Subject: New headspace sampler for our gas chromatographs

We sell gas chromatographs to water, food and forensic laboratories. They need a headspace sampler that runs a full day's batch unattended: 40 vials of 22 mL, 23 mm across, 78.5 mm high with the crimp cap, 35 g each when filled. Each vial is heated for up to 90 minutes at 35 to 210 °C. The chromatograph takes a sample every 10 minutes and must not wait. Nothing in the sample's way may be cold, and residues must be flushed out between vials.

The sampler stands beside the chromatograph. Without its transfer line it may be 480 mm wide, 680 mm deep and 660 mm high. Two people lift it, so 38 kg at most. The heated line must be 1,650 mm long and hold a silica capillary of 0.5 mm outside diameter. Helium arrives at up to 620 kPa through a 1/8 inch compression joint and is used at up to 414 kPa. Mains is 230 V through an IEC C14 inlet, 900 W at most. We also need a DE-9 serial port and start and ready contacts.

Rooms reach 32 °C. IEC 61010-1 applies, including its limits for surfaces that people touch. Solvent drips where vials are loaded. Operators want to lift off the whole batch at once. A technician must be able to clear broken glass and change worn seals without undoing a gas joint.

We expect 600 a year. Factory cost should stay under €4,500, with tooling spread over five years. Our plant has machining, sheet metal, moulding and electronics assembly, and regular suppliers for castings, extrusions, springs, rubber, printed parts, coatings and precision grinding.

Regards,
Product management

**Design reasoning**

**Where forty vials and an oven fit**

A 90 minute heating time and a sample every 10 minutes mean nine vials heating and one being sampled. I need at least ten heated places and choose twelve. Each vial must start at its own time, so heating the whole batch together is out. The oven is separate and takes vials one by one.

For storage I compare a rectangular tray with a ring. A tray is smaller, but needs a gantry and a gripper. A ring needs one hinge. Forty pockets on a 172 mm radius lie 27 mm apart, enough for a 23 mm vial and a moulded wall. The carousel is then 385 mm across.

Beside the carousel, a 206 mm tower would make the sampler 591 mm wide, against 480. So the tower overhangs the carousel's rear left, and a rod pushes vials straight up into the oven. With the 274 mm deep electronics box behind the tower, the depth would be about 725 mm, against 680. The box stands beside the tower instead.

A rigid rod must fit under the carousel when it is down. There are 134 mm between base and pan, and a 120 mm stroke fits. A telescopic lift would save height, but the 660 mm limit doesn't demand it.

**Taking the gas**

A heated syringe would add a plunger seal and another drive. I let the vial's own pressure drive the vapour instead: carrier gas pressurises the vial, a valve shuts the supply, and vapour flows down the line. The needle has side holes 14 and 48 mm from its tip. At standby both lie between the seals of a heated 316 body, where purge gas sweeps them. At 33 mm of stroke the lower hole is in the vial. At 40 mm the upper one meets a lantern ring, which vents the vial. A welded solid shank closes the tube 5 mm above the upper hole, so sample never reaches the cold end.

**The oven**

Twelve 23.8 mm wells on a 108 mm circle leave 4.2 mm of aluminium between neighbours. The block turns inside a fixed heater sleeve with a 0.8 mm gap, so no heater wire has to turn. The price is slow heating: 0.036 W/mK ÷ 0.0008 m × 0.033 m² is 1.5 W/K, and a 2 kg block then has a time constant of about 20 minutes.

The carousel passes underneath, so the block hangs from above on a hollow stainless shaft. Vials slide on a fixed floor, which takes the needle's thrust instead of the bearings. A shutter closes the loading hole. Its 11 mm slot leaves 1.5 mm each side of the 8 mm rod, so the rod can hold the vial while the blade moves unloaded.

**Five axes**

The carousel and vials have about 0.077 kg m² (1.4 × 0.172² + ½ × 1.9 × 0.1925²). Reaching 30°/s in 0.1 s takes 0.4 N m. A 0.42 N m NEMA 17 through a 5:1 belt holds 2.1 N m, and I rate the axis at 1.0. One pocket is exactly 25 full steps.

The oven needs about 0.11 N m: 0.07 for the vials' friction (0.42 kg × 9.81 × 0.3 × 0.054 m) and 0.045 to reach 45°/s in 0.1 s (0.0057 kg m² × 7.9 rad/s²). The same motor through 6:1 holds 2.5 N m, and one well is 100 steps. Both spindles run in two 6001 bearings 54 mm apart. A hand pressing down with 50 N on the carousel's rim puts about 180 N on each bearing, which is small for that size.

The lift carries about 2.3 N. At 0.46 A its motor gives 0.114 N m; with a Tr8 × 8 screw at 66% efficiency it stalls near 60 N, which limits the damage in a jam. This screw can run back, so motor current holds the load.

For piercing I allow 80 N. A Tr8 × 2 screw at 36% efficiency stalls near 130 N, and it is self-locking. The shutter only overcomes friction; a 0.2 N m gear motor does it.

**What 600 a year and €4,500 decide**

Sheet parts are laser-cut and folded, with no press tools. The mass limit allows steel, so the chassis is steel sheet, mostly galvanised, instead of dearer aluminium. Pillars with spigots in reamed holes line up the decks. Both rotary drives share one housing, and both linear drives share one milled carriage block.

The tower and front covers have vents, bosses, bows and a chimney, which would mean much cutting and welding in steel. I mould them with draft and mostly 3 mm walls, in PC-ABS V0 where heat and solvent allow it. The tower cover, beside the oven, is flame-retardant polycarbonate. The carousel is glass-filled PBT, which stands solvent better, and the fascia and pedestal under it are a flame-retardant grade of the same. That makes ten moulds. At an assumed €12,000 each over 3,000 units, they add €40 a unit.

Motors, belts, rails, heaters, valves, pressure controller, display and supplies are bought.

**Heat beside plastic**

Glass-fibre felt, 8 mm thick, lags the oven inside a black anodised aluminium can. The can spreads and radiates heat, and an 80 mm fan draws air past it. A 105 °C switch on the can cuts all three heater relays without the controller. The tower cover is only 2.2 mm from the can, and this is my main worry.

Every motor and heater is fixed, so no cable crosses a joint. Signal cables climb the tower's left rear corner and heater cables its right. Wires that end on the oven's and needle's heaters and cut-outs are nickel in glass braid. The transfer line is heated from the capillary's nut to the nozzle's mouth.

**Building and reaching in**

The carousel drive and lift are built on the bench and screwed to the base. The walls follow, then the oven, complete on its deck. Valves, upper drives and needle unit go on top. Electronics, covers and line come next, and the carousel last.

For service, the tower door comes off, then a hatch with two screws. Behind it are a 26 × 4 mm mouth, through which glass is sucked from under the block, and the screwed cup that holds both lower needle seals. With the needle drawn, the cup comes out forward and no gas joint is touched. The upper seal lies under its own screwed holder, on top of the needle body.

One knob releases the carousel. Its pilot and drive pin stand only 2.5 mm high, so it lifts clear under the tower with its vials in.

**Check against the brief**

- 40 vials: met. A sample every 10 minutes: met by count, with twelve wells for ten.
- 35 to 210 °C, no cold spots, flushing: to be tested. The fluoroelastomer seals are consumables at the top setting, which is above their usual 200 °C: their life there must be measured, and perfluoroelastomer fitted if it is short. In a 32 °C room, a 35 °C setting leaves 3 K for the heat of motors and needle unit, and the oven can't cool itself; that balance must be worked out.
- Width 434 mm over screw heads, depth 612 mm over gas unions, height 597 mm: met.
- Mass 33 kg, against 38: met.
- Line 1,650 mm, for a 0.5 mm capillary: met.
- Helium: the controller covers 414 kPa and accepts 700; joint met, leak test to be done.
- 230 V, 900 W: met. Heaters take 600 W and the 24 V supply delivers at most 150, which leaves 150 W for losses.
- C14 inlet, serial port and contacts: met.
- IEC 61010-1 in a 32 °C room: not yet met, and to be tested. The can's switch opens at 105 °C, but sits on the far side from the nearest cover wall. PC-ABS is good to 90, 15 short of the switch, so the tower cover is flame-retardant polycarbonate, good to about 120 °C. How hot the can gets beside it by the time the switch opens is still to be measured. The first unit must settle this, also with a relay failed shorted, which the switch can't open. The door is still PC-ABS, 12 mm from the can, and needs the same measurement. Covers, cuffs and nozzle must be measured against the touch limits. Vials return to the open carousel at up to 210 °C; a guard or warning mark isn't in the model yet and must be added.
- Solvent: to be tested. PBT where vials are loaded, and for the fascia and pedestal below, because acetone and dichloromethane attack PC-ABS. Drips on it are still to be tested, above all dichloromethane, which can swell PBT too.
- Lifting off the batch: to be tested. It clears, but at 2.5 mm of lift the caps pass only 1.75 mm below the nearest screw head, so it must be drawn out level.
- Glass and seals without undoing gas joints: no gas joint is in the way. To be tested: spanner room at the upper seal and at the cup, whose head stands only 2 mm below the deck, and whether pieces too thick for the 1.5 mm gap under the block drop out through the loading hole.
- 600 a year: the processes suit it.
- €4,500: not costed; parts, labour and tooling must be summed before release. Folded steel, shared drive parts and moulded covers serve it.

One more weak spot: the needle's shank buckles near 149 N, with its upper end fixed, against a 130 N stall. I must measure real piercing forces.

design.py (build123d, millimetres) builds the pieces and their assembly, and ends with product, the parts list, where each made piece names the folder of its shop programs. Its other words: bodies: what moves as one, the first standing still; joins: how the copies of a body hold; joints: a tree, each at 0 in the pose drawn; stops: copies that meet at the end of a range; couples: gears, screws, belts and cables; springs: their two ends; cables: drawn only; order: each copy with the way it comes from, and how far; show: about six seconds of the product at work; yearly: how many are made in a year; spec: the ratings, loads, sizes and flows of such a product; drives: what moves each axis; tools: tool points with their payload; unit: two parts of one bought reducer or screw. Part 1 of 5:

FILE: design.py
"""Headspace sampler for 40 vials: carousel, vial lift, turning oven with its shutter, and sampling needle."""

import functools
import math

from build123d import *

# The datum is the carousel's axis on the floor. Chassis sheets, sheet covers, front panels and the hose share it; all other pieces have their own.

UP, DOWN, FORE, AFT, WEST, EAST = (0, 0, 1), (0, 0, -1), (0, -1, 0), (0, 1, 0), (-1, 0, 0), (1, 0, 0)
LOW, HIGH = (Align.CENTER, Align.CENTER, Align.MIN), (Align.CENTER, Align.CENTER, Align.MAX)
CUT = Mode.SUBTRACT
PITCH = {3: 0.5, 4: 0.7, 5: 0.8, 6: 1}  # ISO metric coarse
CLEAR = {3: 3.4, 4: 4.5, 5: 5.5, 6: 6.6}  # ISO 273 medium
CLINCH = {3: (4.2, 6.3, 1.5), 4: (5.4, 7.9, 2), 6: (8.7, 11, 4)}  # self-clinching nuts: hole, body, height
TIGHT, PIN_TIGHT = 0.02, 0.03  # what a seat is smaller than its bearing or its pin


def polar(r, angle, about=(0, 0)):
    return about[0] + r * math.cos(math.radians(angle)), about[1] + r * math.sin(math.radians(angle))


def slope(angle):
    return math.tan(math.radians(angle))


def seats(way, *points):
    """Places on a face whose z points the given way: where a screw's head or a fitting bears."""
    return [Plane(origin=p, z_dir=way).location for p in points]


def within(frame, places):
    return [frame * p for p in places]


def within_each(places, shift):
    return [p * shift for p in places]


def behind(places, grip):
    """Where the nuts sit, on the far side of what these screws clamp."""
    return within_each(places, Pos(0, 0, -grip) * Rot(X=180))


# ---- Housing
LEFT, RIGHT, FRONT, REAR, BOTTOM, TOP = -196, 234, 134, 408, 15, 461
WALL, INNER_R, DRAFT, RIM_DRAFT = 3, 1, 1, 0.6  # mouldings
SHEET, PLATE, SKIN = 2, 3, 1.5  # chassis, decks, covers
SEAM = 0.5  # between neighbouring covers
TOWER_W, TOWER_Z, TOWER_H = 206, 238, 310
TOWER_X, TOWER_RIGHT, SEAM_Y = LEFT + TOWER_W / 2, LEFT + TOWER_W, 121
DOOR_DEEP, COVER_DEEP, BOW_R, TOWER_EDGE = 66.5, 138, 257, 3.5
CHIMNEY_W, CHIMNEY_H, CHIMNEY_DEEP, CHIMNEY_R, CHIMNEY_WALL = 33, 49, 15, 25, 2.5
VENT_COLUMNS, VENT_ROWS, VENT_PITCH, VENT_ROW_PITCH, VENT_TOP = 14, 4, 14, 28, 522
VENT_D, VENT_SMALL_D, VENT_SMALL_OFF, NOTCH_W, NOTCH_DEEP = 4.5, 2.4, 7, 3, 7
PANEL_Z, PANEL_SPLIT, PANEL_BACK, PANEL_EDGE = 242, 73, 154, 1.5
RECESS_R, RECESS_Z = 195, 149
BOSS_D, PILOT_D = 7.5, 2.7  # for 3.5 tapping screws
BEZEL_W, BEZEL_H, BEZEL_DEEP, BEZEL_CROWN, BEZEL_TILT, WINDOW_BEVEL = 137, 171, 20, 6, 15, 38
WINDOW_W, WINDOW_H, GLASS_Z = 86.4, 115.2, -2  # 5.7 inch QVGA
DISPLAY_X = 155.7
DISPLAY = Location((DISPLAY_X, 104, 387.7), (90 - BEZEL_TILT, 0, 0))
PODIUM_W, PODIUM_Z, DISPLAY_GAP = 76, 322, 3.5

# ---- Carousel
POCKETS, POCKET_R, POCKET_D, POCKET_FOOT_D = 40, 172, 24.2, 23.5  # 22 mL headspace vial, 23 x 75
CAROUSEL_R, CAROUSEL_Z, CROWN_R, SKIRT_H, COLLAR_H = 192.5, 204, 2200, 42, 5
PAN_R, PAN_Z, PAN_RIM_H, PUSH_HOLE_D = 192, 151, 10.7, 14
FUNNEL_D, FUNNEL_H, TUBE_LEAD = 25.5, 4, 1.2  # a returning vial finds its pocket from 1 off its middle
MEDALLION_R, MEDALLION_D, RAY_FROM, RAY_TO, RAY_ANGLE = 147, 11, 34, 140, 13.5
KNOB_D, KNOB_RISE, KNOB_SEAT, KNOB_HOLE_D, GRIP_H, GRIP_ANGLE = 55, 6.5, 8, 18, 9, 38
TIE_R, TIES, TIE_Z, TIE_H = 110, 8, 186, 16  # screws between top and pan
HUB_Z, HUB_D, HUB_T, HUB_BOSS_D, HUB_PILOT_D, DRIVE_PIN_R, DRIVE_PIN_D = 137, 90, 5, 26, 25, 38, 5
PILOT_PLAY, PIN_PLAY = 0.04, 0.05  # in the pan's two reamed holes: the pockets come back within 0.2 at each refit
PILOT_H, HUB_SET_Z, HUB_SET_ANGLE = 2.5, 4.5, 30  # pilot and pin are so low that the carousel comes off with its vials under the tower
PEDESTAL_D, PEDESTAL_Z, TUNNEL_W, TUNNEL_TOP = 106, 10, 72, 80

# ---- Axes
LOAD_ANGLE, WELLS, WELL_R, WELL_D = 135, 12, 54, 23.8
LIFT = polar(POCKET_R, LOAD_ANGLE)
OVEN = polar(WELL_R, 45, LIFT)
NEEDLE = polar(WELL_R, -45, OVEN)
LIFT_STROKE, NEEDLE_STROKE, SAMPLE_STROKE, SHUTTER_SWING, TIP_GIVE = 120, 40, 33, 32, 3

# ---- Rotary drives, each in a frame on its plate with +z toward the pulleys
BEARING_BORE, BEARING_D, BEARING_W, BEARING_RACE_D = 12, 28, 8, 17.1  # 6001
HOUSING_L, HOUSING_D, HOUSING_FLANGE_D, HOUSING_FLANGE_T, SPIGOT_D, SPIGOT_H = 60, 42, 62, 6, 34, 2
SHOULDER_D, FLAT_AT, DISC_Z, DISC_T, DISC_R, SHAFT_END = 15, 5, 9, 1, 39, 27
PULLEY_Z, PULLEY_HUB_L, PULLEY_FACE, BELT_W, BELT_PITCH = DISC_Z + DISC_T, 7, 7, 6, 2  # GT2
MOTOR_TEETH, CAROUSEL_TEETH, OVEN_TEETH, CAROUSEL_BELT, OVEN_BELT = 20, 100, 120, 400, 320
MOTOR_S, MOTOR_L, MOTOR_P, MOTOR_PILOT_D, TENSION = 42.3, 40, 31, 22, 3  # NEMA 17
DISC_TIE_R, DISC_THREAD = 9, 6  # two screws clamp each index disc to its pulley's hub
FORK_R, FORK_P, FORK_EAR_T, FORK_H, OVEN_FORK_ANGLE = 44.5, 18, 3, 13, -60
CAROUSEL_PLATE_Z, CAROUSEL_BELT_ANGLE, OVEN_BELT_ANGLE, DRIVE_PLATE_Z = 70, 120, 150, 440
CAROUSEL_DRIVE = Pos(0, 0, CAROUSEL_PLATE_Z) * Rot(Z=CAROUSEL_BELT_ANGLE) * Rot(X=180)
OVEN_DRIVE = Pos(*OVEN, DRIVE_PLATE_Z) * Rot(Z=OVEN_BELT_ANGLE)


def pitch_r(teeth):
    return teeth * BELT_PITCH / (2 * math.pi)


def centres(teeth, length):
    """The distance between the pulleys that a belt of this length gives."""
    big, small, c = pitch_r(teeth), pitch_r(MOTOR_TEETH), length / 3
    for _ in range(30):
        a = math.asin((big - small) / c)
        c = (length - big * (math.pi + 2 * a) - small * (math.pi - 2 * a)) / (2 * math.cos(a))
    return c


CAROUSEL_C, OVEN_C = centres(CAROUSEL_TEETH, CAROUSEL_BELT), centres(OVEN_TEETH, OVEN_BELT)

# ---- Linear drives, each in a frame on its rail's seat with the carriage toward -y
RAIL_PITCH, RAIL_H, LIFT_RAIL_L, NEEDLE_RAIL_L, LIFT_RAIL_Z, NEEDLE_RAIL_Z = 20, 10, 150, 80, 96, 495  # miniature 9
BLOCK_H, BLOCK_FRONT, NUT_AT, NUT_P, NUT_FLANGE_T, FORK_X = 24, -23.5, (-28, -24), 16, 3.5, -61
BLOCK_SIDE, BLOCK_BACK, FLAG_Y, FLAG_Z, FLAG_D, FLAG_L, FLAG_DEEP = -41, -2, -6.5, 16, 3, 24, 9  # the flag is a pin that breaks the forks' beams
END_PIN_X, END_PIN_D, END_PIN_L, OVERRUN = -30, 5, 10, (1, 2.5)  # the needle's stops, below and above its stroke
ARM_HOLES, ARM_HOLE_D = [(0, -17), (-17, -17)], 4.2
LIFT_LEAD, NEEDLE_LEAD, LIFT_SCREW_L, NEEDLE_SCREW_L = 8, 2, 150, 100  # Tr8
LIFT_SEAT_Y, LIFT_BLOCK_Z, LIFT_MOTOR_Z, NEEDLE_BLOCK_Z = 200, 24, 181, 500
LIFT_AXIS, NEEDLE_AXIS = Pos(LIFT[0], LIFT_SEAT_Y), Pos(0, 129) * Rot(Z=-90)
ROD_D, ROD_L, ROD_BORE_D, ROD_BORE_L, ROD_PIN_DOWN, ROD_PIN_D = 8, 112.5, 6.05, 30, 8, 2
TIP_HEAD_H, TIP_STEM_L, TIP_SPRING_D, TIP_SPRING_WIRE, TIP_SPRING_FREE = 5, 18, 5.5, 0.6, 20
FRAME_TONGUE_X, FRAME_TONGUE_W, FRAME_NECK_W, FRAME_PLAY = 15, 14, 38, (1, 0.3)  # the lift's frame ends in a slot of the oven's deck, which aims the rod
ROD_TOP = LIFT_BLOCK_Z + ROD_L
TIP_SPRING_L = ROD_BORE_L + TIP_GIVE - TIP_STEM_L

# ---- Oven
DECK_Z, HEAD_DECK_Z, FLOOR_Z, PAD_T, CAN_T = 240, 358, 260, 8, 1
BLOCK_D, OVEN_BLOCK_H, OVEN_GAP, SLEEVE_D, SLEEVE_H = 140, 75, 0.8, 154, 81  # a capped vial is 78.5 high
DECK_TOP, HEAD_DECK_TOP, FLOOR_TOP = DECK_Z + PLATE, HEAD_DECK_Z + PLATE, FLOOR_Z + PLATE
OVEN_BLOCK_Z, LID_Z = FLOOR_TOP + 1.5, FLOOR_TOP + SLEEVE_H
LID_TOP, OVEN_BLOCK_TOP = LID_Z + PLATE, OVEN_BLOCK_Z + OVEN_BLOCK_H
BAND_D, BAND_H, BAND_ANGLE, BAND_GAP = 159, 60, 65, 20
WRAP_BORE, WRAP_T = 157, 8  # the band heater presses 1 into it
WRAP_D = WRAP_BORE + 2 * WRAP_T
CAN_BORE, CAN_H, CAN_TAB_ANGLES, CAN_TAB_HALF, CAN_TAB_H, CAN_TAB_HOLE_D = WRAP_D + 0.2, HEAD_DECK_Z - DECK_TOP, (160, 330), 1.3, 2.5, 4.5  # two tabs clock it in the deck
HATCH_WAY, HATCH_LAP, CAN_SWITCH_ANGLE = (239, 303), 8, 165  # degrees: the can's opening behind the tower's door, and the hatch's lap on each side
HATCH_BORE, HATCH_SPAN = CAN_BORE + 2 * CAN_T + 0.1, (HATCH_WAY[0] - HATCH_LAP, HATCH_WAY[1] + HATCH_LAP)
SWEEP_ANGLE, SWEEP_W, SWEEP_H = 288, 26, 4  # a mouth in the sleeve's foot, through which splinters are sucked from under the block
OVEN_TIE_R, OVEN_TIE_ANGLES = 74, (30, 150, 270)
OVEN_TIES = [polar(OVEN_TIE_R, a) for a in OVEN_TIE_ANGLES]
OVEN_POST_D, OVEN_POST_BORE, POST_FOOT_D, POST_FOOT_T, POST_SLOT_W, POST_SLOT_L = 6, 3.2, 14, 2, 6.1, 1  # radial slots keep the sleeve centred as it grows
POST_SPRING, POST_WASHER = (6.4, 11, 0.8), (3.2, 12, 0.8)  # bore, outside, fitted height: a DIN 137 A washer round the spigot, and the washer on its end
CORE_PROBE_D, CORE_PROBE_L, CORE_BORE_D, CORE_BORE_L = 3, 75, 5, 54  # the block turns round the Pt100 that controls it
CORE_HOLE_D, CORE_GUIDE_D, CORE_FLANGE_P, CORE_FLANGE_T = 14, 3.2, 22, 1  # it is drawn out downward through the deck, with the carousel off
LEAD_ANGLE, LEAD_WAY_W, LEAD_Z, LEAD_NOTCH = 130, 8, 250, (126, 134)  # that sensor's lead leaves through the floor pads and the can
SHAFT_FLANGE_D, SHAFT_FLANGE_T, SHAFT_TIES = 36, 4, [polar(13, a) for a in (0, 120, 240)]
LOAD_HOLE, NEEDLE_HOLE, LOAD_HOLE_D = polar(WELL_R, 225), polar(WELL_R, -45), 26
THERMOSTAT_AT, LID_PROBE_AT, THERMOSTAT_P, CAP_D = (14, 50), (46, 40), 24, 18
PIVOT, BLADE_T, BLADE_R, BLADE_ARM_W, BLADE_SLOT_W, SHUTTER_NOTCH = (-178, 128), 2.5, 13, 12, 11, (184, 250)
BLADE_L, BLADE_ANGLE = math.dist(PIVOT, LIFT), math.degrees(math.atan2(LIFT[1] - PIVOT[1], LIFT[0] - PIVOT[0]))
THRUST_T, BLADE_PLAY, BLADE_RELIEF, RELIEF_FROM = 1, 0.8, 1.2, 61  # the hub stands on a thrust washer; floor and sleeve leave the blade room to grow
BLADE_Z, SHUTTER_HUB_Z, SHUTTER_SET_Z, GEAR_MOTOR_P = FLOOR_TOP - BLADE_T - 0.2, DECK_TOP + THRUST_T, 4.5, 17
STOP_PIN_D, STOP_PIN_AT = 4, polar(16, BLADE_ANGLE - SHUTTER_SWING - 30, PIVOT)
TAIL_L, TAIL_W, TAIL_ANGLE, PROXIMITY_D, PROXIMITY_L, PROXIMITY_GAP = 18, 8, 100, 5, 25, 0.6  # the shut blade's tail lies over a proximity switch
PROXIMITY = Pos(*polar(TAIL_L, TAIL_ANGLE, PIVOT), BLADE_Z - PROXIMITY_GAP)
PILLAR_D, POST_AT = 12, (-180, 100)
PILLAR_SEAT_D, PILLAR_PLAY, PILLAR_SPIGOT_H = 7.5, 0.04, 2.5  # each pillar's spigots stand in reamed holes, so that the decks line up
DECK_PIN_AT, DECK_PIN_L, ACCESS_D = (-30, 214), 8, 8.5
OVEN_PILLARS = [(-178, 216), (-7, 218), (-7, 87), (-160, 78)]
HEAD_PILLARS = [(-180, 171), (-110, 231), (-20, 209), (-9.5, 100)]
TAB_X, TAB_Y, TAB_H, TOP_TAB_H, HEAD_FLANGE_Y = 99.4, 102, 20, 60, 249  # tabs that carry the tower's covers
TAB_W, RELIEF_W, LID_WAY_D = 16, 3, 7

# ---- Needle unit and gas path
NEEDLE_D, NEEDLE_BORE, NEEDLE_L, NEEDLE_TIP_Z, POINT_L, SIDE_HOLES, SIDE_HOLE_D = 1.5, 0.7, 174.5, 354.5, 3, (14, 48), 0.5
HOLDER_L, HOLDER_KNOB_H, HOLDER_KNOB_D = 94, 14, 20
BODY_Z, BODY_FOOT, BODY_H, BODY_T, BODY_EAST, BODY_WEST = 351, 8, 74, 16, 11, -9
VENT_PORT_Z, JUNCTION_Z, PURGE_Z, BRANCH_L = 10.6, 22.5, 56, 20
GLAND_D, GLAND_PITCH, GLAND_NOSE, SEAT_D, ORING, SEAL_ROOM, LANTERN_H = 6, 0.75, 7.5, 4, 1.5, 2, 4
SEAL_CUP_D, SEAL_CUP_HEX, SEAL_CUP_HEAD_H, SEAL_CUP_NECK, CUP_RING, CUP_RING_ROOM = 10, 13, 3, 3.1, (7, 1), 0.8  # it carries both lower seals
SEAL_CUP_TOP, SEAL_CUP_WAY = GLAND_NOSE + 2 * SEAL_ROOM + LANTERN_H, 17  # unscrewed, it lies on the oven's lid and is drawn out through the can's hatch
BODY_TIES = [(5, 48), (-5, 20)]
HEATER_Z, HEATER_H, HEATER_T, HEATER_X, HEATER_TIES = 16, 47, 20, (-27, 23), [(-21.5, -22), (16.5, -22)]
HEATER_TOP = HEATER_Z + HEATER_H
HEATER_TIE_D, SPACER_L = 5.5, BODY_Z + HEATER_Z - HEAD_DECK_TOP  # the unit shifts 0.75 on its screws, and is tightened with the needle in it
WASHERS = {3: (3.2, 7, 0.5, 0.8), 4: (4.3, 9, 0.8, 1.2)}  # bore, outside, ISO 7089 washer, and DIN 6796 spring washer as fitted
FRONT_PAD_T, SIDE_PAD_T, SIDE_PAD_H = 10, 5, 40
CARTRIDGE_AT, CARTRIDGE_D, CARTRIDGE_L, HEATER_PROBE_AT, HEATER_STAT_AT = (-15.5, -15), 6.5, 40, (8, -18), (-15, 46)
NEEDLE_UNIT = Pos(*NEEDLE, BODY_Z)
MANIFOLD = Pos(-131, 93, HEAD_DECK_TOP + SPACER_L)
MANIFOLD_L, MANIFOLD_W, MANIFOLD_H, VALVES_X, RESTRICTOR_X, PORT_Z, VALVE_PORT_P, VALVE_P = 82, 18, 20, (-24, 8), 32, 10, 12, 24
FITTING_L, CAPILLARY_D = 14, 0.5
LONG_FITTING_L, STEM_D, BARB_D, BARB_L = 40, 6, 3, 8  # carrier and purge pass through the heater, to nuts that stand free behind the door
HEATER_SOCKETS, HEATER_SOCKET_D = [Pos(x, 92, DRIVE_PLATE_Z + PLATE) for x in (-88, -113)], 16  # round M16 x 1 connectors, for the needle unit and for the line

# ---- Transfer line
LINE_ANGLE, HOSE_D, HOSE_ROOT_D, HOSE_BORE, HOSE_PITCH, HOSE_START = 32, 27, 24, 3, 3.6, 64
CUFF_D, CUFF_L, CUFF_AT, CUFF_THREAD, CUFF_PITCH, CUFF_SPIGOT = 40, 50, 152.5, 33, 1.5, 14.5
RING_D, RING_H, NOZZLE_D, NOZZLE_L, NOZZLE_SPIGOT = 50, 12, 28, 74, 18
NOZZLE_END, NOZZLE_BORE, NOZZLE_FLOOR, MOUTH_D = -CUFF_SPIGOT - NOZZLE_L, 20, 3, 8
STUB_D, STUB_START, CORE_D, OUTLET_D = 9, BRANCH_L + FITTING_L + 1.5, NOZZLE_BORE - 0.4, 6  # the line's heated ends
LINE = NEEDLE_UNIT * Pos(0, 0, JUNCTION_Z) * Rot(Y=LINE_ANGLE - 90)  # z runs out along the line, x lies above it
FAR_CUFF = Plane(origin=(-286.5, 187.5, 90), x_dir=(0.88, 0, 0.26), z_dir=(-0.26, 0.4, 0.88)).location
RINGS, RING_SET = (LINE * Pos(0, 0, CUFF_AT - SHEET), FAR_CUFF * Pos(0, 0, -2.5)), within(Rot(Z=-70), seats(EAST, (RING_D / 2, 0, -RING_H / 2)))
# The line lies in a loop that takes up its 1650, with no bend tighter than two diameters
HOSE_WAY = [(-247, 127, 508), (-270, 150, 534), (-289, 186, 545), (-316, 238, 521), (-330, 263, 460), (-327, 235, 363), (-314, 202, 300), (-292, 177, 223),
            (-266, 181, 151), (-233, 237, 66), (-221, 324, 25), (-216, 444, 40), (-231, 505, 134), (-260, 474, 214), (-294, 388, 247), (-304, 329, 242), (-308, 273, 216)]
BRACKET_Y = 152

# ---- Chassis
BASE_TOP, LIP, CROSS_Y, MIDDLE_X, SHELF_Z = BOTTOM + SHEET, 20, 226, 13, TOWER_Z - SEAM - SKIN
IN_LEFT, IN_RIGHT, IN_TOP, IN_REAR, BEND = LEFT + SKIN, RIGHT - SKIN, TOP - SKIN, REAR - SHEET, 2 * SHEET
LIP_FROM, LIP_TO = 45, 450  # upright flanges clear those of base and top
FEET, FOOT_WEB = [(-155, 98), (212, 195), (-170, 382), (212, 382), (0, 0)], 5
KEEL_T = 5
KEEL_TOP = BASE_TOP + KEEL_T
GROMMET_D, GROMMET_BORE = 32, 26
GROMMETS = seats(EAST, (MIDDLE_X + SHEET, 275, 85), (MIDDLE_X + SHEET, 350, 60), (MIDDLE_X + SHEET, 315, 85)) + seats(AFT, (-75, CROSS_Y + SHEET, 125)) + seats(AFT, (DISPLAY_X, PANEL_BACK + SHEET, 375))

# ---- Electrics
SUPPLY, SUPPLY_HOLES = Pos(122, 232, BASE_TOP), [(x, y) for x in (-58.5, 58.5) for y in (-38.5, 38.5)]
TRANSFORMER, STRIP, FUSES = Pos(160, 342, BASE_TOP), Pos(70, 345, BASE_TOP) * Rot(Z=90), Pos(-1, 297, BASE_TOP) * Rot(Z=90)
STRIP_P, FUSES_P, EAR_T = 64, 38, 6
EARTH_D, EARTH_L, TAG_T, TAG_L = 4, 10, 0.8, 16
EARTHS = [  # studs: the sheet, its thickness, the place on its inner face, and where the tags point; the first is the inlet's own
    ("Base", SHEET, Pos(95, 392, BASE_TOP), (180,)), ("Base", SHEET, Pos(215, 245, BASE_TOP), (270, 90)), ("Base", SHEET, Pos(-125, 375, BASE_TOP), (180, 270)), ("Base", SHEET, Pos(-110, 392, BASE_TOP), (0,)),
    ("Top cover", SKIN, Plane((IN_RIGHT, 250, 90), AFT, WEST).location, (0,)), ("Left cover", SKIN, Plane((IN_LEFT, 335, 90), AFT, EAST).location, (0,)),
    ("Rear panel", SHEET, Plane((-110, IN_REAR, 70), EAST, FORE).location, (0,)),
]
SIGNAL_CLIP, HEATER_CLIP, FORK_CLIP = (12, 1.2, 10, 14), (7, 1, 10, 10.5), (6.5, 1, 10, 10)  # P-clips, which their bundles fill: bore, band, width, and from the bundle to the screw
TOWER_TRUNK_X, HEATER_TRUNK_X, DECK_BACKS, CLIP_Z, FORK_TRUNK_Y = -156, -18, (226, 227), (215, HEAD_DECK_Z + 13), 214
SIGNAL_CLIPS = [Plane((TOWER_TRUNK_X, y, z), WEST, AFT).location for y, z in zip((CROSS_Y + SHEET, DECK_BACKS[0] + 2 * PLATE), CLIP_Z)]
HEATER_CLIPS = [Plane((HEATER_TRUNK_X, y, z), way, AFT).location for y, z, way in zip((CROSS_Y + SHEET, DECK_BACKS[1] + 2 * PLATE), CLIP_Z, (WEST, EAST))]
FORK_CLIPS = [Pos(x, FORK_TRUNK_Y, DRIVE_PLATE_Z + PLATE) * Rot(Z=way) for x, way in ((-50, 90), (-122, -90))]  # behind the belt, and below it
RELAYS, RELAY_P = [Pos(-45, y, BASE_TOP) for y in (275, 322, 369)], 48
MODULE, MODULE_P = Pos(-140, 320, BASE_TOP), 50
BOARD_T, STANDOFF_L, BOARD_INSET = 2, 10, 5
DRIVER_SIZE, PROCESSOR_SIZE, RELAY_SIZE = (170, 110), (160, 110), (150, 80)
DRIVER_BOARD, PROCESSOR_BOARD = [Plane(origin=(MIDDLE_X + STANDOFF_L, 300, z), x_dir=AFT, z_dir=EAST).location for z in (175, 330)]
RELAY_BOARD = Plane(origin=(135, REAR - STANDOFF_L, 395), x_dir=EAST, z_dir=FORE).location
PLUGS = {  # on the driver board, the processor board and the relay board
    **{f"{axis} motor": (-60 + 27 * k, -48) for k, axis in enumerate(("oven", "needle", "carousel", "lift", "shutter"))}, "supply": (68, -47), "link": (-2, 46),
    **{name: (-78, 12 * k - 32) for k, name in enumerate(("oven fork", "needle fork 1", "carousel fork", "lift fork 1", "lift fork 2", "vial sensor"))},
    "needle fork 2": (-64, -2), "shutter sensor": (-64, 10), "can switch": (78, 22),
    **{name: (x, 47) for name, x in (("supply valve", -62), ("vent valve", -48), ("tower fan", -34), ("heater 1", 24), ("heater 2", 38), ("heater 3", 52), ("rear fan", 66))},
    "block probe": (62, -47), "oven probe": (-62, -47), "needle probe": (-44, -47), "line probe": (-26, -47), "uplink": (-2, -46), "pressure": (26, -47), "screen": (-70, 22), "serial": (52, 46), "relays": (15, 46),
    "coils": (-64, 8), "contacts": (0, -31),
}
INLET, SERIAL, TERMINALS, UNION = [Plane(origin=(x, REAR, z), x_dir=WEST, z_dir=AFT).location for x, z in ((70, 110), (65, 320), (160, 325), (-140, 110))]
UNIONS = [UNION * Pos(0, 30 * k) for k in range(3)]  # carrier gas in, purge out, vial vent out
REAR_FAN, TOWER_FAN = [Plane(origin=p, x_dir=EAST, z_dir=FORE).location for p in ((150, IN_REAR, 220), (TOWER_X, HEAD_FLANGE_Y - PLATE, 492))]
FAN_SIZE, FAN_WAY_D = (80, 25, 71.5, 4), 76  # side, depth, screw pitch, screw
INLET_P, SERIAL_P, SERIAL_T, TERMINALS_P = 40, 25, 1, 95
VIAL_SENSOR = Pos(*polar(RECESS_R + 8, LOAD_ANGLE), DECK_Z) * Rot(Z=LOAD_ANGLE + 180) * Rot(X=180)  # it looks at the cap from outside the ring of vials
SENSOR_NOTCH_W, SENSOR_NOTCH_Z = 16, 223


def square(pitch_x, pitch_y, z, way=UP):
    return seats(way, *[(x * pitch_x / 2, y * pitch_y / 2, z) for x in (-1, 1) for y in (-1, 1)])


def pair(pitch, z, way=UP):
    return seats(way, (-pitch / 2, 0, z), (pitch / 2, 0, z))


def board_seats(size, z):
    return square(size[0] - 2 * BOARD_INSET, size[1] - 2 * BOARD_INSET, z)


def rail_seats(length, z):
    count = int((length - 10) // RAIL_PITCH) + 1
    return seats(FORE, *[(0, -3, z + (k - (count - 1) / 2) * RAIL_PITCH) for k in range(count)])


def wall_seat(side, y, z):
    """On the tower's drafted left (-1) or right (1) wall, over a tab that rises from z."""
    return seats((side, 0, 0), (TOWER_X + side * (TOWER_W / 2 - abs(SEAM_Y - y) * slope(DRAFT)), y, z + 13))[0]


def door_seats(z):
    return [wall_seat(side, TAB_Y, z) for side in (-1, 1)]


def can_seat(d, angle):
    """Half way up the oven's can, in its frame."""
    return Plane((*polar(d / 2, angle), CAN_H / 2), UP, (*polar(1, angle), 0)).location


# ---- Where the screws bear, but for the two on the top cover
HOUSING_SEATS = seats(UP, *[(*polar(26, a), PLATE) for a in (45, 135, 225, 315)])
NOSE_SEATS = seats(DOWN, *[(*polar(17.5, a), -HOUSING_L - WALL) for a in (60, 180, 300)])
MOTOR_SEATS = square(MOTOR_P, MOTOR_P, PLATE)
STANDOFF_SEATS = seats(DOWN, *[(*polar(43.5, a), 0) for a in (70, 180, 290)], (CAROUSEL_C + 32, 0, 0))
DISC_SEATS = seats(DOWN, (0, -DISC_TIE_R, 0), (0, DISC_TIE_R, 0))
FORK_SEATS = seats(UP, (0, -FORK_P / 2, FORK_EAR_T), (0, FORK_P / 2, FORK_EAR_T))
CARRIAGE_SEATS = seats(FORE, *[(x, BLOCK_FRONT, BLOCK_H / 2 + z) for x in (-7.5, 7.5) for z in (-5, 5)])
NUT_SEATS = seats(UP, *[(*polar(NUT_P / 2, a, NUT_AT), BLOCK_H + NUT_FLANGE_T) for a in (45, 135, 225, 315)])
ARM_SEATS = seats(DOWN, *[(*p, -PLATE) for p in ARM_HOLES])
CAROUSEL_MOTOR, OVEN_MOTOR = CAROUSEL_DRIVE * Pos(CAROUSEL_C, 0), OVEN_DRIVE * Pos(OVEN_C, 0)
LIFT_MOTOR, NEEDLE_MOTOR = LIFT_AXIS * Pos(*NUT_AT, LIFT_MOTOR_Z) * Rot(X=180), NEEDLE_AXIS * Pos(*NUT_AT, DRIVE_PLATE_Z) * Rot(Z=-90)
LIFT_BLOCK, NEEDLE_BLOCK = LIFT_AXIS * Pos(0, 0, LIFT_BLOCK_Z), NEEDLE_AXIS * Pos(0, 0, NEEDLE_BLOCK_Z)
FORK_ON_PLATE = Pos(FORK_R, 0, PLATE) * Rot(Z=180)
CAROUSEL_FORK, OVEN_FORK = CAROUSEL_DRIVE * FORK_ON_PLATE, OVEN_DRIVE * Rot(Z=OVEN_FORK_ANGLE) * FORK_ON_PLATE
LIFT_FORKS = [Pos(FORK_X, 0, z) * Rot(X=90) for z in (LIFT_BLOCK_Z + FLAG_Z, LIFT_BLOCK_Z + FLAG_Z + LIFT_STROKE)]
NEEDLE_FORKS = [NEEDLE_AXIS * Pos(FORK_X, 0, NEEDLE_BLOCK_Z + FLAG_Z - down) * Rot(X=90) for down in (0, SAMPLE_STROKE)]  # standby, and in the vial
FLAG_SEAT = seats(WEST, (BLOCK_SIDE, FLAG_Y, FLAG_Z))
END_PINS = within(NEEDLE_AXIS, seats(FORE, (END_PIN_X, PLATE, NEEDLE_BLOCK_Z - NEEDLE_STROKE - OVERRUN[0] - END_PIN_D / 2), (END_PIN_X, PLATE, NEEDLE_BLOCK_Z + BLOCK_H + OVERRUN[1] + END_PIN_D / 2)))
LID_STAT = Pos(*THERMOSTAT_AT, PLATE)
HEATER_FRONT = Pos(0, -BODY_T / 2 - HEATER_T) * Rot(X=90)
HEATER_STAT = HEATER_FRONT * Pos(*HEATER_STAT_AT) * Rot(Z=90)
CAN, CORE_PROBE = Pos(*OVEN, DECK_TOP), Pos(*OVEN, DECK_Z) * Rot(Z=LEAD_ANGLE)

FOOT_SEATS = seats(DOWN, *[(*p, BOTTOM - FOOT_WEB) for p in FEET])
KEEL_SEATS = seats(DOWN, (-90, 212, BOTTOM), (-32, 212, BOTTOM), (-32, 130, BOTTOM))
STANDOFF_TOPS = within(CAROUSEL_DRIVE, STANDOFF_SEATS)
STANDOFF_FEET = seats(DOWN, *[(p.position.X, p.position.Y, BOTTOM) for p in STANDOFF_TOPS])
KEY_WAYS = seats(DOWN, *[(p.position.X, p.position.Y, BOTTOM) for p in within(CAROUSEL_MOTOR, MOTOR_SEATS)])  # the belt is tensioned through them
LIFT_FOOT_SEATS = seats(UP, *[(x, 15, BASE_TOP + PLATE) for x in (-58, -27, 4)])
CROSS_FOOT_SEATS = seats(UP, *[(x, CROSS_Y + 13, BASE_TOP + SHEET) for x in (-170, -90, -10)])
FRONT_FOOT_SEATS = seats(DOWN, *[(x, PANEL_BACK + 13, BOTTOM) for x in (50, 125, 200)])
MIDDLE_FOOT_SEATS = seats(DOWN, *[(MIDDLE_X + 13, y, BOTTOM) for y in (200, 290, 375)])
FRONT_TIE_SEATS = seats(WEST, *[(MIDDLE_X, PANEL_BACK + 13, z) for z in (300, 430)])
CROSS_TIE_SEATS = seats(WEST, *[(MIDDLE_X - SHEET, CROSS_Y + 13, z) for z in (65, 205)])
REAR_FOOT_SEATS = seats(AFT, *[(x, REAR, BOTTOM + 13) for x in (-170, -20, 205)])
REAR_TIE_SEATS = seats(AFT, *[(MIDDLE_X + 13, REAR, z) for z in (70, 250, 430)])
TOP_SEATS = seats(UP, (86, PANEL_BACK + 12, TOP), (27, REAR - 12, TOP))
RIGHT_SEATS = seats(EAST, *[(RIGHT, y, BOTTOM + 13) for y in (200, 360)], *[(RIGHT, y, 400) for y in (PANEL_BACK + 13, REAR - 13)])
LEFT_SEATS = seats(WEST, *[(LEFT, y, BOTTOM + 13) for y in (145, 360)], *[(LEFT, y, 205) for y in (CROSS_Y + 13, REAR - 13)])
FASCIA_SEATS = seats(AFT, *[(x, PANEL_BACK + SHEET, z) for x, z in ((45, 50), (45, 120), (212, 50), (212, 215))])
FASCIA_SIDE_SEAT = seats(WEST, (LEFT + (SEAM_Y - TAB_Y) * slope(DRAFT), TAB_Y, BOTTOM + 13))
GAS_PANEL_SEATS = seats(AFT, *[(42, PANEL_BACK + SHEET, z) for z in (275, 425)])
DISPLAY_PANEL_SEATS = seats(AFT, *[(x, PANEL_BACK + SHEET, z) for x in (95, 214) for z in (275, 390)])
PLATE_BACK = -BEZEL_DEEP - SHEET
BEZEL_SEATS, LCD_SEATS, PODIUM_SEATS = square(118, 152, PLATE_BACK, DOWN), square(92, 126, PLATE_BACK, DOWN), square(48, 70, PLATE_BACK - WALL, DOWN)
DECK_SEATS = seats(DOWN, *[(x, DECK_PIN_AT[1], DECK_Z - SHEET) for x in (-163, -76, -46)])
DECK_WAYS = seats(DOWN, *[(p.position.X, p.position.Y, BOTTOM) for p in DECK_SEATS])  # a long driver reaches those screws through base, keel and lift frame
POST_SEATS = seats(DOWN, (*POST_AT, BOTTOM)) + seats(UP, (*POST_AT, DECK_TOP))
OVEN_PILLAR_FEET, OVEN_PILLAR_TOPS = seats(DOWN, *[(*p, DECK_Z) for p in OVEN_PILLARS]), seats(UP, *[(*p, HEAD_DECK_TOP) for p in OVEN_PILLARS])
HEAD_PILLAR_FEET, HEAD_PILLAR_TOPS = seats(DOWN, *[(*p, HEAD_DECK_Z) for p in HEAD_PILLARS]), seats(UP, *[(*p, DRIVE_PLATE_Z + PLATE) for p in HEAD_PILLARS])
SLEEVE_SEATS, LID_SEATS = [Pos(*OVEN) * Rot(Z=a) * Pos(OVEN_TIE_R, 0, DECK_Z) * Rot(X=180) for a in OVEN_TIE_ANGLES], within(Pos(*OVEN), seats(UP, *[(*p, LID_TOP) for p in OVEN_TIES]))
CAN_NUT_ANGLES = (HATCH_WAY[0] - HATCH_LAP / 2, HATCH_WAY[1] + HATCH_LAP / 2, CAN_SWITCH_ANGLE)
CAN_NUTS, HATCH_SEATS = behind([can_seat(CAN_BORE, a) for a in CAN_NUT_ANGLES], 0.05), [can_seat(HATCH_BORE + 2 * CAN_T, a) for a in CAN_NUT_ANGLES[:2]]
CAN_SWITCH, CAN_SWITCH_T, CORE_SEATS = CAN * can_seat(CAN_BORE + 2 * CAN_T, CAN_SWITCH_ANGLE), 0.6, pair(CORE_FLANGE_P, -CORE_FLANGE_T, DOWN)
GEAR_MOTOR = Pos(*PIVOT, DECK_Z) * Rot(Z=90)
GEAR_MOTOR_SEATS = within(GEAR_MOTOR, pair(GEAR_MOTOR_P, PLATE))
BODY_SEATS = seats(FORE, *[(x, -BODY_T / 2 - HEATER_T, z) for x, z in BODY_TIES])
HEATER_SEATS = seats(UP, *[(*p, HEATER_TOP) for p in HEATER_TIES])
CARTRIDGE_SET = seats(WEST, (CARTRIDGE_AT[0] - CARTRIDGE_D / 2, CARTRIDGE_AT[1], HEATER_TOP - 5))
MANIFOLD_SEATS = seats(DOWN, *[(x, -3, -PLATE - SPACER_L) for x in VALVES_X])
VALVE_SEATS = [Pos(x, 0, MANIFOLD_H) * p for x in VALVES_X for p in pair(VALVE_P, 6)]
MANIFOLD_PORTS = seats(AFT, *[(x, MANIFOLD_W / 2, PORT_Z) for x in [v + s * VALVE_PORT_P / 2 for v in VALVES_X for s in (-1, 1)] + [RESTRICTOR_X]])
BRANCH = Pos(0, 0, JUNCTION_Z) * Rot(Y=LINE_ANGLE - 90)
CARRIER_AT = (BRANCH * Pos(0, 0, 9)).position
BODY_PORTS = seats(FORE, (0, -BODY_T / 2, PURGE_Z), (CARRIER_AT.X, -BODY_T / 2, CARRIER_AT.Z)) + [BRANCH * Pos(0, 0, BRANCH_L)]
VENT_PORT = seats(EAST, (BODY_EAST, 0, VENT_PORT_Z))
BRACKET_SEATS = seats(FORE, *[(x, BRACKET_Y - SHEET - NEEDLE[1], z) for x, z in ((7, CUFF_AT - 13), (17, CUFF_AT - 22))])
COVER_SEATS = seats(AFT, *[(TOWER_X + x, SEAM_Y + COVER_DEEP - 2, HEAD_DECK_Z + 13) for x in (-20, 20)])
DOOR_SEATS = door_seats(DECK_Z) + door_seats(HEAD_DECK_Z)[:1] + door_seats(DRIVE_PLATE_Z + TOP_TAB_H - TAB_H)[1:]  # the last stands above the display
COVER_SIDE_SEATS = [wall_seat(-1, 162, DECK_Z), wall_seat(-1, 148, HEAD_DECK_Z), *[wall_seat(side, 216, DRIVE_PLATE_Z + TOP_TAB_H - TAB_H) for side in (-1, 1)]]
TIE_SEATS = seats(DOWN, *[(*polar(TIE_R, (k + 0.5) * 360 / TIES), TIE_Z) for k in range(TIES)])
SUPPLY_SEATS = within(SUPPLY, seats(DOWN, *[(*p, -SHEET) for p in SUPPLY_HOLES]))
RELAY_SEATS = [r * p for r in RELAYS for p in pair(RELAY_P, 4)]
MODULE_SEATS, STRIP_SEATS = within(MODULE, pair(MODULE_P, -SHEET, DOWN)), within(STRIP, pair(STRIP_P, EAR_T)) + within(FUSES, pair(FUSES_P, EAR_T))
CLIP_SEATS = [at * Pos(size[3], 0, 2 * size[1]) for at, size in zip(SIGNAL_CLIPS + HEATER_CLIPS + FORK_CLIPS, [SIGNAL_CLIP] * 2 + [HEATER_CLIP] * 2 + [FORK_CLIP] * 2)]
SOCKET_SEATS, JACK_SEATS = within(INLET, pair(INLET_P, 3)) + within(TERMINALS, pair(TERMINALS_P, 3)), within(SERIAL, pair(SERIAL_P, SERIAL_T))
REAR_FAN_NUTS, TOWER_FAN_SEATS = [within(at, square(FAN_SIZE[2], FAN_SIZE[2], FAN_SIZE[1])) for at in (REAR_FAN, TOWER_FAN)]
REAR_FAN_SEATS = behind(REAR_FAN_NUTS, FAN_SIZE[1] + SHEET)
BOARDS = [(DRIVER_BOARD, DRIVER_SIZE), (PROCESSOR_BOARD, PROCESSOR_SIZE), (RELAY_BOARD, RELAY_SIZE)]
BOARD_SEATS = [at * p for at, size in BOARDS for p in board_seats(size, BOARD_T)]
BOARD_STANDOFFS = [at * p for at, size in BOARDS for p in board_seats(size, -STANDOFF_L)]
STANDOFF_D = 4.2  # clinch standoff M3
CLINCHED = {  # clinch nuts, by their thread and their sheet
    4: {"Base": behind(FOOT_SEATS[:4], FOOT_WEB + SHEET) + behind(within(LIFT_AXIS, LIFT_FOOT_SEATS), PLATE + SHEET) + behind(RELAY_SEATS, 4 + SHEET)
                + behind(CROSS_FOOT_SEATS + REAR_FOOT_SEATS, 2 * SHEET) + behind(RIGHT_SEATS[:2] + LEFT_SEATS[:2], SKIN + SHEET),
        "Front wall": behind(TOP_SEATS[:1] + RIGHT_SEATS[2:3], SKIN + SHEET) + behind(FRONT_FOOT_SEATS + FRONT_TIE_SEATS, 2 * SHEET),
        "Middle wall": behind(MIDDLE_FOOT_SEATS + CROSS_TIE_SEATS + REAR_TIE_SEATS, 2 * SHEET),
        "Cross wall": behind(LEFT_SEATS[2:3], SKIN + SHEET) + seats(FORE, *[(p.position.X, CROSS_Y, p.position.Z) for p in CLIP_SEATS[0:4:2]]),
        "Rear panel": behind(TOP_SEATS[1:] + RIGHT_SEATS[3:] + LEFT_SEATS[3:], SKIN + SHEET),
        "Head deck": behind(within(NEEDLE_UNIT, HEATER_SEATS), BODY_Z + HEATER_TOP - HEAD_DECK_Z)},
    3: {"Base": behind(STRIP_SEATS, EAR_T + SHEET) + seats(EAST, (TOWER_X - TAB_X + SHEET, TAB_Y, BOTTOM + 13)),
        "Display plate": behind(within(DISPLAY, PODIUM_SEATS), WALL + SHEET), "Oven can": within(CAN, CAN_NUTS)},
}


# ---- Features that many pieces share; each works on the part that is being built
def block(x0, x1, y0, y1, z0, z1, mode=Mode.ADD):
    with Locations((min(x0, x1), min(y0, y1), min(z0, z1))):
        Box(abs(x1 - x0), abs(y1 - y0), abs(z1 - z0), align=Align.MIN, mode=mode)


def disc(d, z0, z1, at=((0, 0),), mode=Mode.ADD):
    with Locations(*[(*p, z0) for p in at]):
        Cylinder(d / 2, z1 - z0, align=LOW, mode=mode)


def cone(d0, d1, z0, z1, at=((0, 0),), mode=Mode.ADD):
    with Locations(*[(*p, z0) for p in at]):
        Cone(d0 / 2, d1 / 2, z1 - z0, align=LOW, mode=mode)


def hexagon(across, z0, z1):
    with BuildSketch(Plane.XY.offset(z0)) as outline:
        RegularPolygon(across / 2, 6, major_radius=False)
    extrude(outline.sketch, z1 - z0)


def holes(places, d, deep=10, start=-1):
    with Locations(*within_each(places, Pos(0, 0, -start))):
        Cylinder(d / 2, deep - start, align=HIGH, mode=CUT)


def nut_holes(sheet):
    """The holes of the clinch nuts and earth studs that this sheet takes."""
    for d, sheets in CLINCHED.items():
        if sheet in sheets:
            holes(sheets[sheet], CLINCH[d][0], PLATE)
    for on, _, place, _ in EARTHS:
        if on == sheet:
            holes([place], EARTH_D, PLATE)


def tapped(places, d, start, length, pitch=None):
    """A blind thread that begins `start` under the seat, with its core hole two pitches deeper."""
    pitch = pitch or PITCH[d]
    holes(places, d, start + length, start)
    holes(places, d - pitch, start + length + 2 * pitch, start)


def turned(*profile, mode=Mode.ADD):
    """A body of revolution about z through points (diameter, z)."""
    with BuildSketch(Plane.XZ) as section:
        with BuildLine():
            Polyline(*[(d / 2, z) for d, z in profile], close=True)
        make_face()
    revolve(section.sketch, Axis.Z, mode=mode)


def prism(points, plane, length, radius=0, mode=Mode.ADD):
    with BuildSketch(plane) as outline:
        with BuildLine():
            Polyline(*points, close=True)
        make_face()
        if radius:
            fillet(outline.vertices(), radius)
    extrude(outline.sketch, length, dir=plane.z_dir, mode=mode)


def slots(places, length, width, deep=10):
    with BuildSketch(*[Plane(p * Pos(0, 0, 1)) for p in places]) as outline:
        SlotCenterToCenter(length, width)
    extrude(outline.sketch, deep + 1, dir=-Plane(places[0]).z_dir, mode=CUT)


def window(place, width, height, radius=2, deep=10):
    with BuildSketch(Plane(place * Pos(0, 0, 1))) as outline:
        RectangleRounded(width, height, radius)
    extrude(outline.sketch, deep + 1, dir=-Plane(place).z_dir, mode=CUT)


def flange(start, end, out, up, height, t=SHEET):
    """A square bend of inner radius t on the sheet's edge from start to end, which lies in the face that becomes the bend's outside."""
    plane = Plane(origin=start, x_dir=out, z_dir=Vector(out).cross(Vector(up)))
    with BuildSketch(plane) as section:
        with BuildLine():
            RadiusArc((0, 0), (2 * t, 2 * t), -2 * t)
            Polyline((2 * t, 2 * t), (2 * t, height), (t, height), (t, 2 * t))
            RadiusArc((t, 2 * t), (0, t), t)
            Line((0, t), (0, 0))
        make_face()
    run = Vector(end) - Vector(start)
    extrude(section.sketch, run.length, dir=run.normalized())


def bosses(places, start, length, d=BOSS_D, pilot=PILOT_D):
    """Screw bosses that begin `start` under their seats and run into a wall `length` further on."""
    with Locations(*within_each(places, Pos(0, 0, -start))):
        Cone(d / 2 + (length + 1) * slope(DRAFT), d / 2, length + 1, align=HIGH)
    with Locations(*within_each(places, Pos(0, 0, -start))):
        Cone(pilot / 2 - length * slope(RIM_DRAFT) / 2, pilot / 2 + length * slope(RIM_DRAFT) / 2, length, align=HIGH, mode=CUT)


# ---- Tower covers: origin in the middle of the seam at their lower edge; way is -1 for the door, 1 for the cover behind it
TOWER = Pos(TOWER_X, SEAM_Y, TOWER_Z)
DUCT, DUCT_D, DUCT_WALL, GRILLE_W, GRILLE_PITCH = TOWER.inverse() * TOWER_FAN * Pos(0, 0, -PLATE - SEAM), 78, 2, 4.5, 8
LAP_T, LAP_L, LAP_PLAY, LAP_X, LAP_Z = 1.4, 3, 0.2, TOWER_W / 2 - WALL + 0.05, TOWER_H - WALL + 0.05  # the cover's lip, which enters the door
LAPS = [(-LAP_X - LAP_T, -LAP_X, *run) for run in ((4, 198), (260, 302))] + [(LAP_X, LAP_X + LAP_T, *run) for run in ((4, 145), (165, 302))] + [(*run, LAP_Z, LAP_Z + LAP_T) for run in ((-95, 27), (68, 95))]


def bowed(x, half, deep, radius, way, z0, z1, past):
    """A prism along z with drafted sides and a bowed face, `deep` from the seam."""
    with BuildPart() as body:
        narrow = half - deep * slope(DRAFT)
        prism([(x - half - past * slope(DRAFT), -way * past), (x - narrow, way * deep), (x + narrow, way * deep), (x + half + past * slope(DRAFT), -way * past)], Plane.XY.offset(z0), z1 - z0)
        with Locations((x, way * (deep - 0.01 - radius), z0)):
            Cylinder(radius, z1 - z0, rotation=(0, 0, -90 * way), align=LOW, mode=Mode.INTERSECT)
    return body.part


def wedge(way, z0, z1, deep, top_draft=DRAFT):
    """All that lies between two heights which close in toward the mould's cavity."""
    with BuildPart() as body:
        prism([(-way * 5, z0 - 5 * slope(RIM_DRAFT)), (way * deep, z0 + deep * slope(RIM_DRAFT)), (way * deep, z1 - deep * slope(top_draft)), (-way * 5, z1 + 5 * slope(top_draft))], Plane.YZ.offset(-300), 600)
    return body.part

@functools.cache
def tower_body(way, inset=0):
    """One half of the tower with its half of the chimney; with an inset, the room inside."""
    deep, past, chimney_inset = (DOOR_DEEP if way < 0 else COVER_DEEP) - inset, 2 if inset else -SEAM / 2, CHIMNEY_WALL if inset else 0
    with BuildPart() as body:
        add(bowed(0, TOWER_W / 2 - inset, deep, BOW_R - inset, way, -10, TOWER_H + 10, past))
        add(wedge(way, -inset, TOWER_H - inset, deep + 5), mode=Mode.INTERSECT)
        fillet([e for e in body.edges() if way * e.center().Y > 10 and e.center().Z > 10], INNER_R if inset else TOWER_EDGE)
        chimney = bowed(NEEDLE[0] - TOWER_X, CHIMNEY_W / 2 - chimney_inset, CHIMNEY_DEEP - chimney_inset, CHIMNEY_R - chimney_inset, way, TOWER_H - 6, TOWER_H + CHIMNEY_H + 6, past)
        add(chimney & wedge(way, 0, TOWER_H + CHIMNEY_H + inset, CHIMNEY_DEEP + 5))
        if way > 0 and not inset:
            for x in vent_columns():  # notches along the top's rear edge
                edge = deep - BOW_R + math.sqrt(BOW_R**2 - x**2)
                block(x - NOTCH_W / 2, x + NOTCH_W / 2, edge - NOTCH_DEEP, deep + 1, TOWER_H - 9, TOWER_H + 1, CUT)
            holes(within(TOWER.inverse(), COVER_SEATS), 9, 0, -3)
    return body.part


def vent_columns():
    return [(k - (VENT_COLUMNS - 1) / 2) * VENT_PITCH for k in range(VENT_COLUMNS)]


def tower_half(way):
    with BuildPart() as half:
        add(tower_body(way))
        add(tower_body(way, WALL), mode=CUT)
        with BuildSketch(Plane.XZ.offset(-way * 30)):
            groups = [(x, VENT_TOP - TOWER_Z - row * VENT_ROW_PITCH) for x in vent_columns() for row in range(VENT_ROWS)]
            with Locations(*[p for p in groups if way < 0 or math.dist(p, (0, DUCT.position.Z)) > DUCT_D / 2 + 14]):
                Circle(VENT_D / 2)
                with Locations((0, VENT_SMALL_OFF), (0, -VENT_SMALL_OFF)):
                    Circle(VENT_SMALL_D / 2)
        extrude(amount=COVER_DEEP, dir=(0, way, 0), mode=CUT)
        holes([TOWER.inverse() * Pos(0, SEAM_Y - NEEDLE[1]) * LINE * Pos(0, 0, CUFF_AT + CUFF_L)], CUFF_D + 2.5, CUFF_L)
    return half.part


def door_moulding():
    with BuildPart() as door:
        add(tower_half(-1))
        for x0, x1, z0, z1 in LAPS:
            across, high = (LAP_PLAY, 1) if z1 - z0 > x1 - x0 else (1, LAP_PLAY)
            add(tapered(x0 - across, x1 + across, z0 - high, z1 + high, 0, -LAP_L - SEAM), mode=CUT)
    return door.part


def make_tower_door():
    with BuildPart() as door:
        add(door_moulding())
        holes(within(TOWER.inverse(), DOOR_SEATS), CLEAR[3])
    return door.part


def cover_moulding():
    with BuildPart() as cover:
        add(tower_half(1))
        add([tapered(*lap, SEAM / 2, -LAP_L) for lap in LAPS])
        places = within(TOWER.inverse(), COVER_SEATS)
        reach = SEAM_Y + COVER_DEEP - 2 - HEAD_FLANGE_Y
        with Locations(*within_each(places, Pos(0, 0, -0.5))):
            Cone(4.8, 5, reach - 0.5, align=HIGH)
        holes(places, CLEAR[3])
        with BuildPart(mode=Mode.PRIVATE) as collar:  # it leads the tower fan's air to the grille
            with Locations(DUCT):
                Cone(DUCT_D / 2 + DUCT_WALL + 10 * slope(DRAFT), DUCT_D / 2 + DUCT_WALL, 10, align=HIGH)
                Cone(DUCT_D / 2 - 10 * slope(DRAFT), DUCT_D / 2, 10, align=HIGH, mode=CUT)
        add(collar.part & tower_body(1, WALL / 2))
        for k in range(-4, 5):
            slots([DUCT * Pos(0, GRILLE_PITCH * k)], 2 * math.sqrt((FAN_WAY_D / 2) ** 2 - (GRILLE_PITCH * k) ** 2) - 9, GRILLE_W, 12)
    return cover.part


def make_tower_cover():
    with BuildPart() as cover:
        add(cover_moulding())
        holes(within(TOWER.inverse(), COVER_SIDE_SEATS), CLEAR[3])
    return cover.part


# ---- Fascia and front panels
@functools.cache
def fascia_body(inset=0):
    """The lower front, bowed under the tower and hollowed for the carousel; it runs on past the piece's rims."""
    back, low, high = 215 + inset, -inset, 260 + inset
    with BuildPart() as body:
        add(Pos(TOWER_X, SEAM_Y) * bowed(0, TOWER_W / 2 - inset, DOOR_DEEP - inset, BOW_R - inset, -1, low, high, back - SEAM_Y))
        prism([(0, FRONT + inset), (RIGHT - inset - (PANEL_BACK - FRONT - inset) * slope(DRAFT), FRONT + inset), (RIGHT - inset + (back - PANEL_BACK) * slope(DRAFT), back), (0, back)], Plane.XY.offset(low), high - low)
        fillet([e for e in body.edges().filter_by(Axis.Z) if e.center().Y < SEAM_Y or e.center().Y < PANEL_BACK and e.center().X > RIGHT - 10], INNER_R if inset else TOWER_EDGE)
        floor = Plane(origin=(0, RECESS_R, RECESS_Z - inset), x_dir=EAST, z_dir=(0, -slope(RIM_DRAFT), 1))
        recess = Pos(0, 0, 100) * Rot(Z=-90) * Solid.make_cylinder(RECESS_R + inset, 200)
        add(recess.split(floor, Keep.TOP), mode=CUT)
    return body.part


LIFT_SEAT, LIFT_HOLE_D = seats(UP, (*LIFT, RECESS_Z)), ROD_D + 4


def fascia_moulding():
    with BuildPart() as fascia:
        add(fascia_body())
        add(fascia_body(WALL), mode=CUT)
        nose, fall = SEAM_Y - DOOR_DEEP, 200 * slope(RIM_DRAFT)
        for x0, x1, y0, top in ((LEFT - 10, TOWER_RIGHT + 0.4, nose - 1, TOWER_Z - SEAM), (TOWER_RIGHT + 0.4, RIGHT + 10, FRONT - 1, PANEL_Z - SEAM)):
            prism([(y0, top), (y0 + 200, top - fall), (y0 + 200, 300), (y0, 300)], Plane.YZ.offset(x0), x1 - x0, mode=CUT)
        prism([(nose - 1, BOTTOM), (nose + 199, BOTTOM + fall), (nose + 199, -10), (nose - 1, -10)], Plane.YZ.offset(LEFT - 10), 500, mode=CUT)
        block(LEFT - 10, LEFT + 10, SEAM_Y, 260, 0, 300, CUT)
        block(RIGHT - 10, RIGHT + 10, PANEL_BACK, 260, 0, 300, CUT)
        block(-69, -4, nose - 1, 85, 0, TUNNEL_TOP - WALL, CUT)  # the belt's way to the pedestal
        x, y = polar(RECESS_R + WALL / 2, LOAD_ANGLE)
        block(x - SENSOR_NOTCH_W / 2, x + SENSOR_NOTCH_W / 2, y - 20, y + 20, SENSOR_NOTCH_Z, 300, CUT)  # the vial sensor looks through it
        bosses(FASCIA_SEATS, SHEET, PANEL_BACK - FRONT - WALL)
    return fascia.part


def make_fascia():
    with BuildPart() as fascia:
        add(fascia_moulding())
        holes(LIFT_SEAT, LIFT_HOLE_D)
        holes(FASCIA_SIDE_SEAT, CLEAR[3])
    return fascia.part


def tapered(x0, x1, z0, z1, y0, y1, draft=DRAFT):
    """A box with these sizes at y0 that narrows toward y1."""
    with BuildPart() as body:
        for y, less in ((y0, 0), (y1, abs(y1 - y0) * slope(draft))):
            with BuildSketch(Plane.XZ.offset(-y)):
                with Locations(((x0 + x1) / 2, (z0 + z1) / 2)):
                    Rectangle(x1 - x0 - 2 * less, z1 - z0 - 2 * less)
        loft(ruled=True)
    return body.part


@functools.cache
def panel_body(x0, x1, inset=0):
    with BuildPart() as body:
        add(tapered(x0 + inset, x1 - inset, PANEL_Z + inset, TOP - inset, PANEL_BACK + bool(inset), FRONT + inset))
        fillet([e for e in body.edges() if e.center().Y < PANEL_BACK - 1], INNER_R if inset else PANEL_EDGE)
    return body.part


GAS_PANEL, DISPLAY_PANEL = (TOWER_RIGHT + SEAM, PANEL_SPLIT - SEAM / 2), (PANEL_SPLIT + SEAM / 2, RIGHT)


def make_gas_panel():
    with BuildPart() as panel:
        add(panel_body(*GAS_PANEL))
        add(panel_body(*GAS_PANEL, WALL), mode=CUT)
        bosses(GAS_PANEL_SEATS, SHEET, PANEL_BACK - FRONT - WALL)
    return panel.part


@functools.cache
def display_panel_body(inset=0):
    """The right panel, with a slanting recess for the display's top and a podium under its back."""
    half = BEZEL_W / 2 + 1 + inset
    with BuildPart() as body:
        add(panel_body(*DISPLAY_PANEL, inset))
        recess = tapered(DISPLAY_X - half, DISPLAY_X + half, PODIUM_Z, TOP + 20, FRONT - 5, PANEL_BACK + 5)
        add(recess.split(Plane(DISPLAY * Pos(0, 0, PLATE_BACK - DISPLAY_GAP - inset)), Keep.TOP), mode=CUT)
        podium = tapered(DISPLAY_X - PODIUM_W / 2 + inset, DISPLAY_X + PODIUM_W / 2 - inset, PODIUM_Z + inset, TOP - 20 - inset, PANEL_BACK - 2, FRONT - 40, 2)
        add(podium.split(Plane(DISPLAY * Pos(0, 0, PLATE_BACK - inset)), Keep.BOTTOM))
    return body.part


def display_panel_moulding():
    with BuildPart() as panel:
        add(display_panel_body())
        add(display_panel_body(WALL), mode=CUT)
        bosses(DISPLAY_PANEL_SEATS, SHEET, PANEL_BACK - FRONT - WALL)
        holes(GROMMETS[4:], 22, 45)
    return panel.part


def make_display_panel():
    with BuildPart() as panel:
        add(display_panel_moulding())
        holes(within(DISPLAY, PODIUM_SEATS), CLEAR[3])
    return panel.part


# ---- Display: origin in the middle of the screen, which faces +z
@functools.cache
def bezel_body(inset=0):
    radius = ((BEZEL_H / 2) ** 2 + BEZEL_CROWN**2) / (2 * BEZEL_CROWN)
    with BuildPart() as body:
        with BuildSketch(Plane.XY.offset(-BEZEL_DEEP - bool(inset))):
            Rectangle(BEZEL_W - 2 * inset, BEZEL_H - 2 * inset)
        extrude(amount=BEZEL_DEEP + BEZEL_CROWN + 3, taper=DRAFT)
        with Locations((0, 0, BEZEL_CROWN - radius)):
            Cylinder(radius - inset, 2 * BEZEL_W, rotation=(0, 90, 0), mode=Mode.INTERSECT)
        fillet([e for e in body.edges() if e.center().Z > 1 - BEZEL_DEEP], INNER_R if inset else PANEL_EDGE)
        with BuildSketch(Plane.XY.offset(GLASS_Z + 0.3)):  # the window, and inside the collar round it
            Rectangle(WINDOW_W + 2 * inset, WINDOW_H + 2 * inset)
        extrude(amount=12, taper=-WINDOW_BEVEL, mode=CUT)
    return body.part


def make_bezel():
    with BuildPart() as bezel:
        add(bezel_body())
        add(bezel_body(2.5), mode=CUT)
        block(-WINDOW_W / 2, WINDOW_W / 2, -WINDOW_H / 2, WINDOW_H / 2, GLASS_Z - 1, GLASS_Z + 1, CUT)
        bosses(BEZEL_SEATS, SHEET, BEZEL_DEEP - 1.5)
    return bezel.part


def make_display_plate():
    with BuildPart() as plate:
        with BuildSketch(Plane.XY.offset(PLATE_BACK)):
            RectangleRounded(BEZEL_W, BEZEL_H, 2)
            with Locations((0, -4)):
                RectangleRounded(26, 26, 5, mode=CUT)
        extrude(amount=SHEET)
        holes(BEZEL_SEATS, 4)
        holes(LCD_SEATS, CLEAR[3])
        holes(PODIUM_SEATS, CLINCH[3][0])
    return plate.part


# ---- Carousel: the top's origin lies level with the pockets' mouths, the pan's in its underside
POCKET_PLACES = [polar(POCKET_R, k * 360 / POCKETS) for k in range(POCKETS)]
TIE_PLACES = [(p.position.X, p.position.Y) for p in TIE_SEATS]
TUBE_H = CAROUSEL_Z - COLLAR_H - PAN_Z


def pocket_ring(z_root, z_end, d_end):
    """The pockets' walls: forty tubes that run into a ring-shaped web."""
    grow = 2 * abs(z_end - z_root) * slope(RIM_DRAFT)
    (z0, d0, w0), (z1, d1, w1) = sorted([(z_root, d_end + grow, 12 + grow), (z_end, d_end, 12)])
    with BuildPart() as ring:
        turned((2 * POCKET_R - w0, z0), (2 * POCKET_R + w0, z0), (2 * POCKET_R + w1, z1), (2 * POCKET_R - w1, z1))
        with PolarLocations(POCKET_R, POCKETS):
            with Locations((0, 0, z0)):
                Cone(d0 / 2, d1 / 2, z1 - z0, align=LOW)
    return ring.part


def ribs(count, r0, r1, z_root, z_end, start=0):
    with BuildPart() as rib:
        prism([(-1.1, z_root), (1.1, z_root), (0.85, z_end), (-0.85, z_end)], Plane.YZ.offset(r0), r1 - r0)
    with BuildPart() as star:
        with PolarLocations(0, count, start):
            add(rib.part)
    return star.part


SEAT_Z = KNOB_RISE - KNOB_SEAT
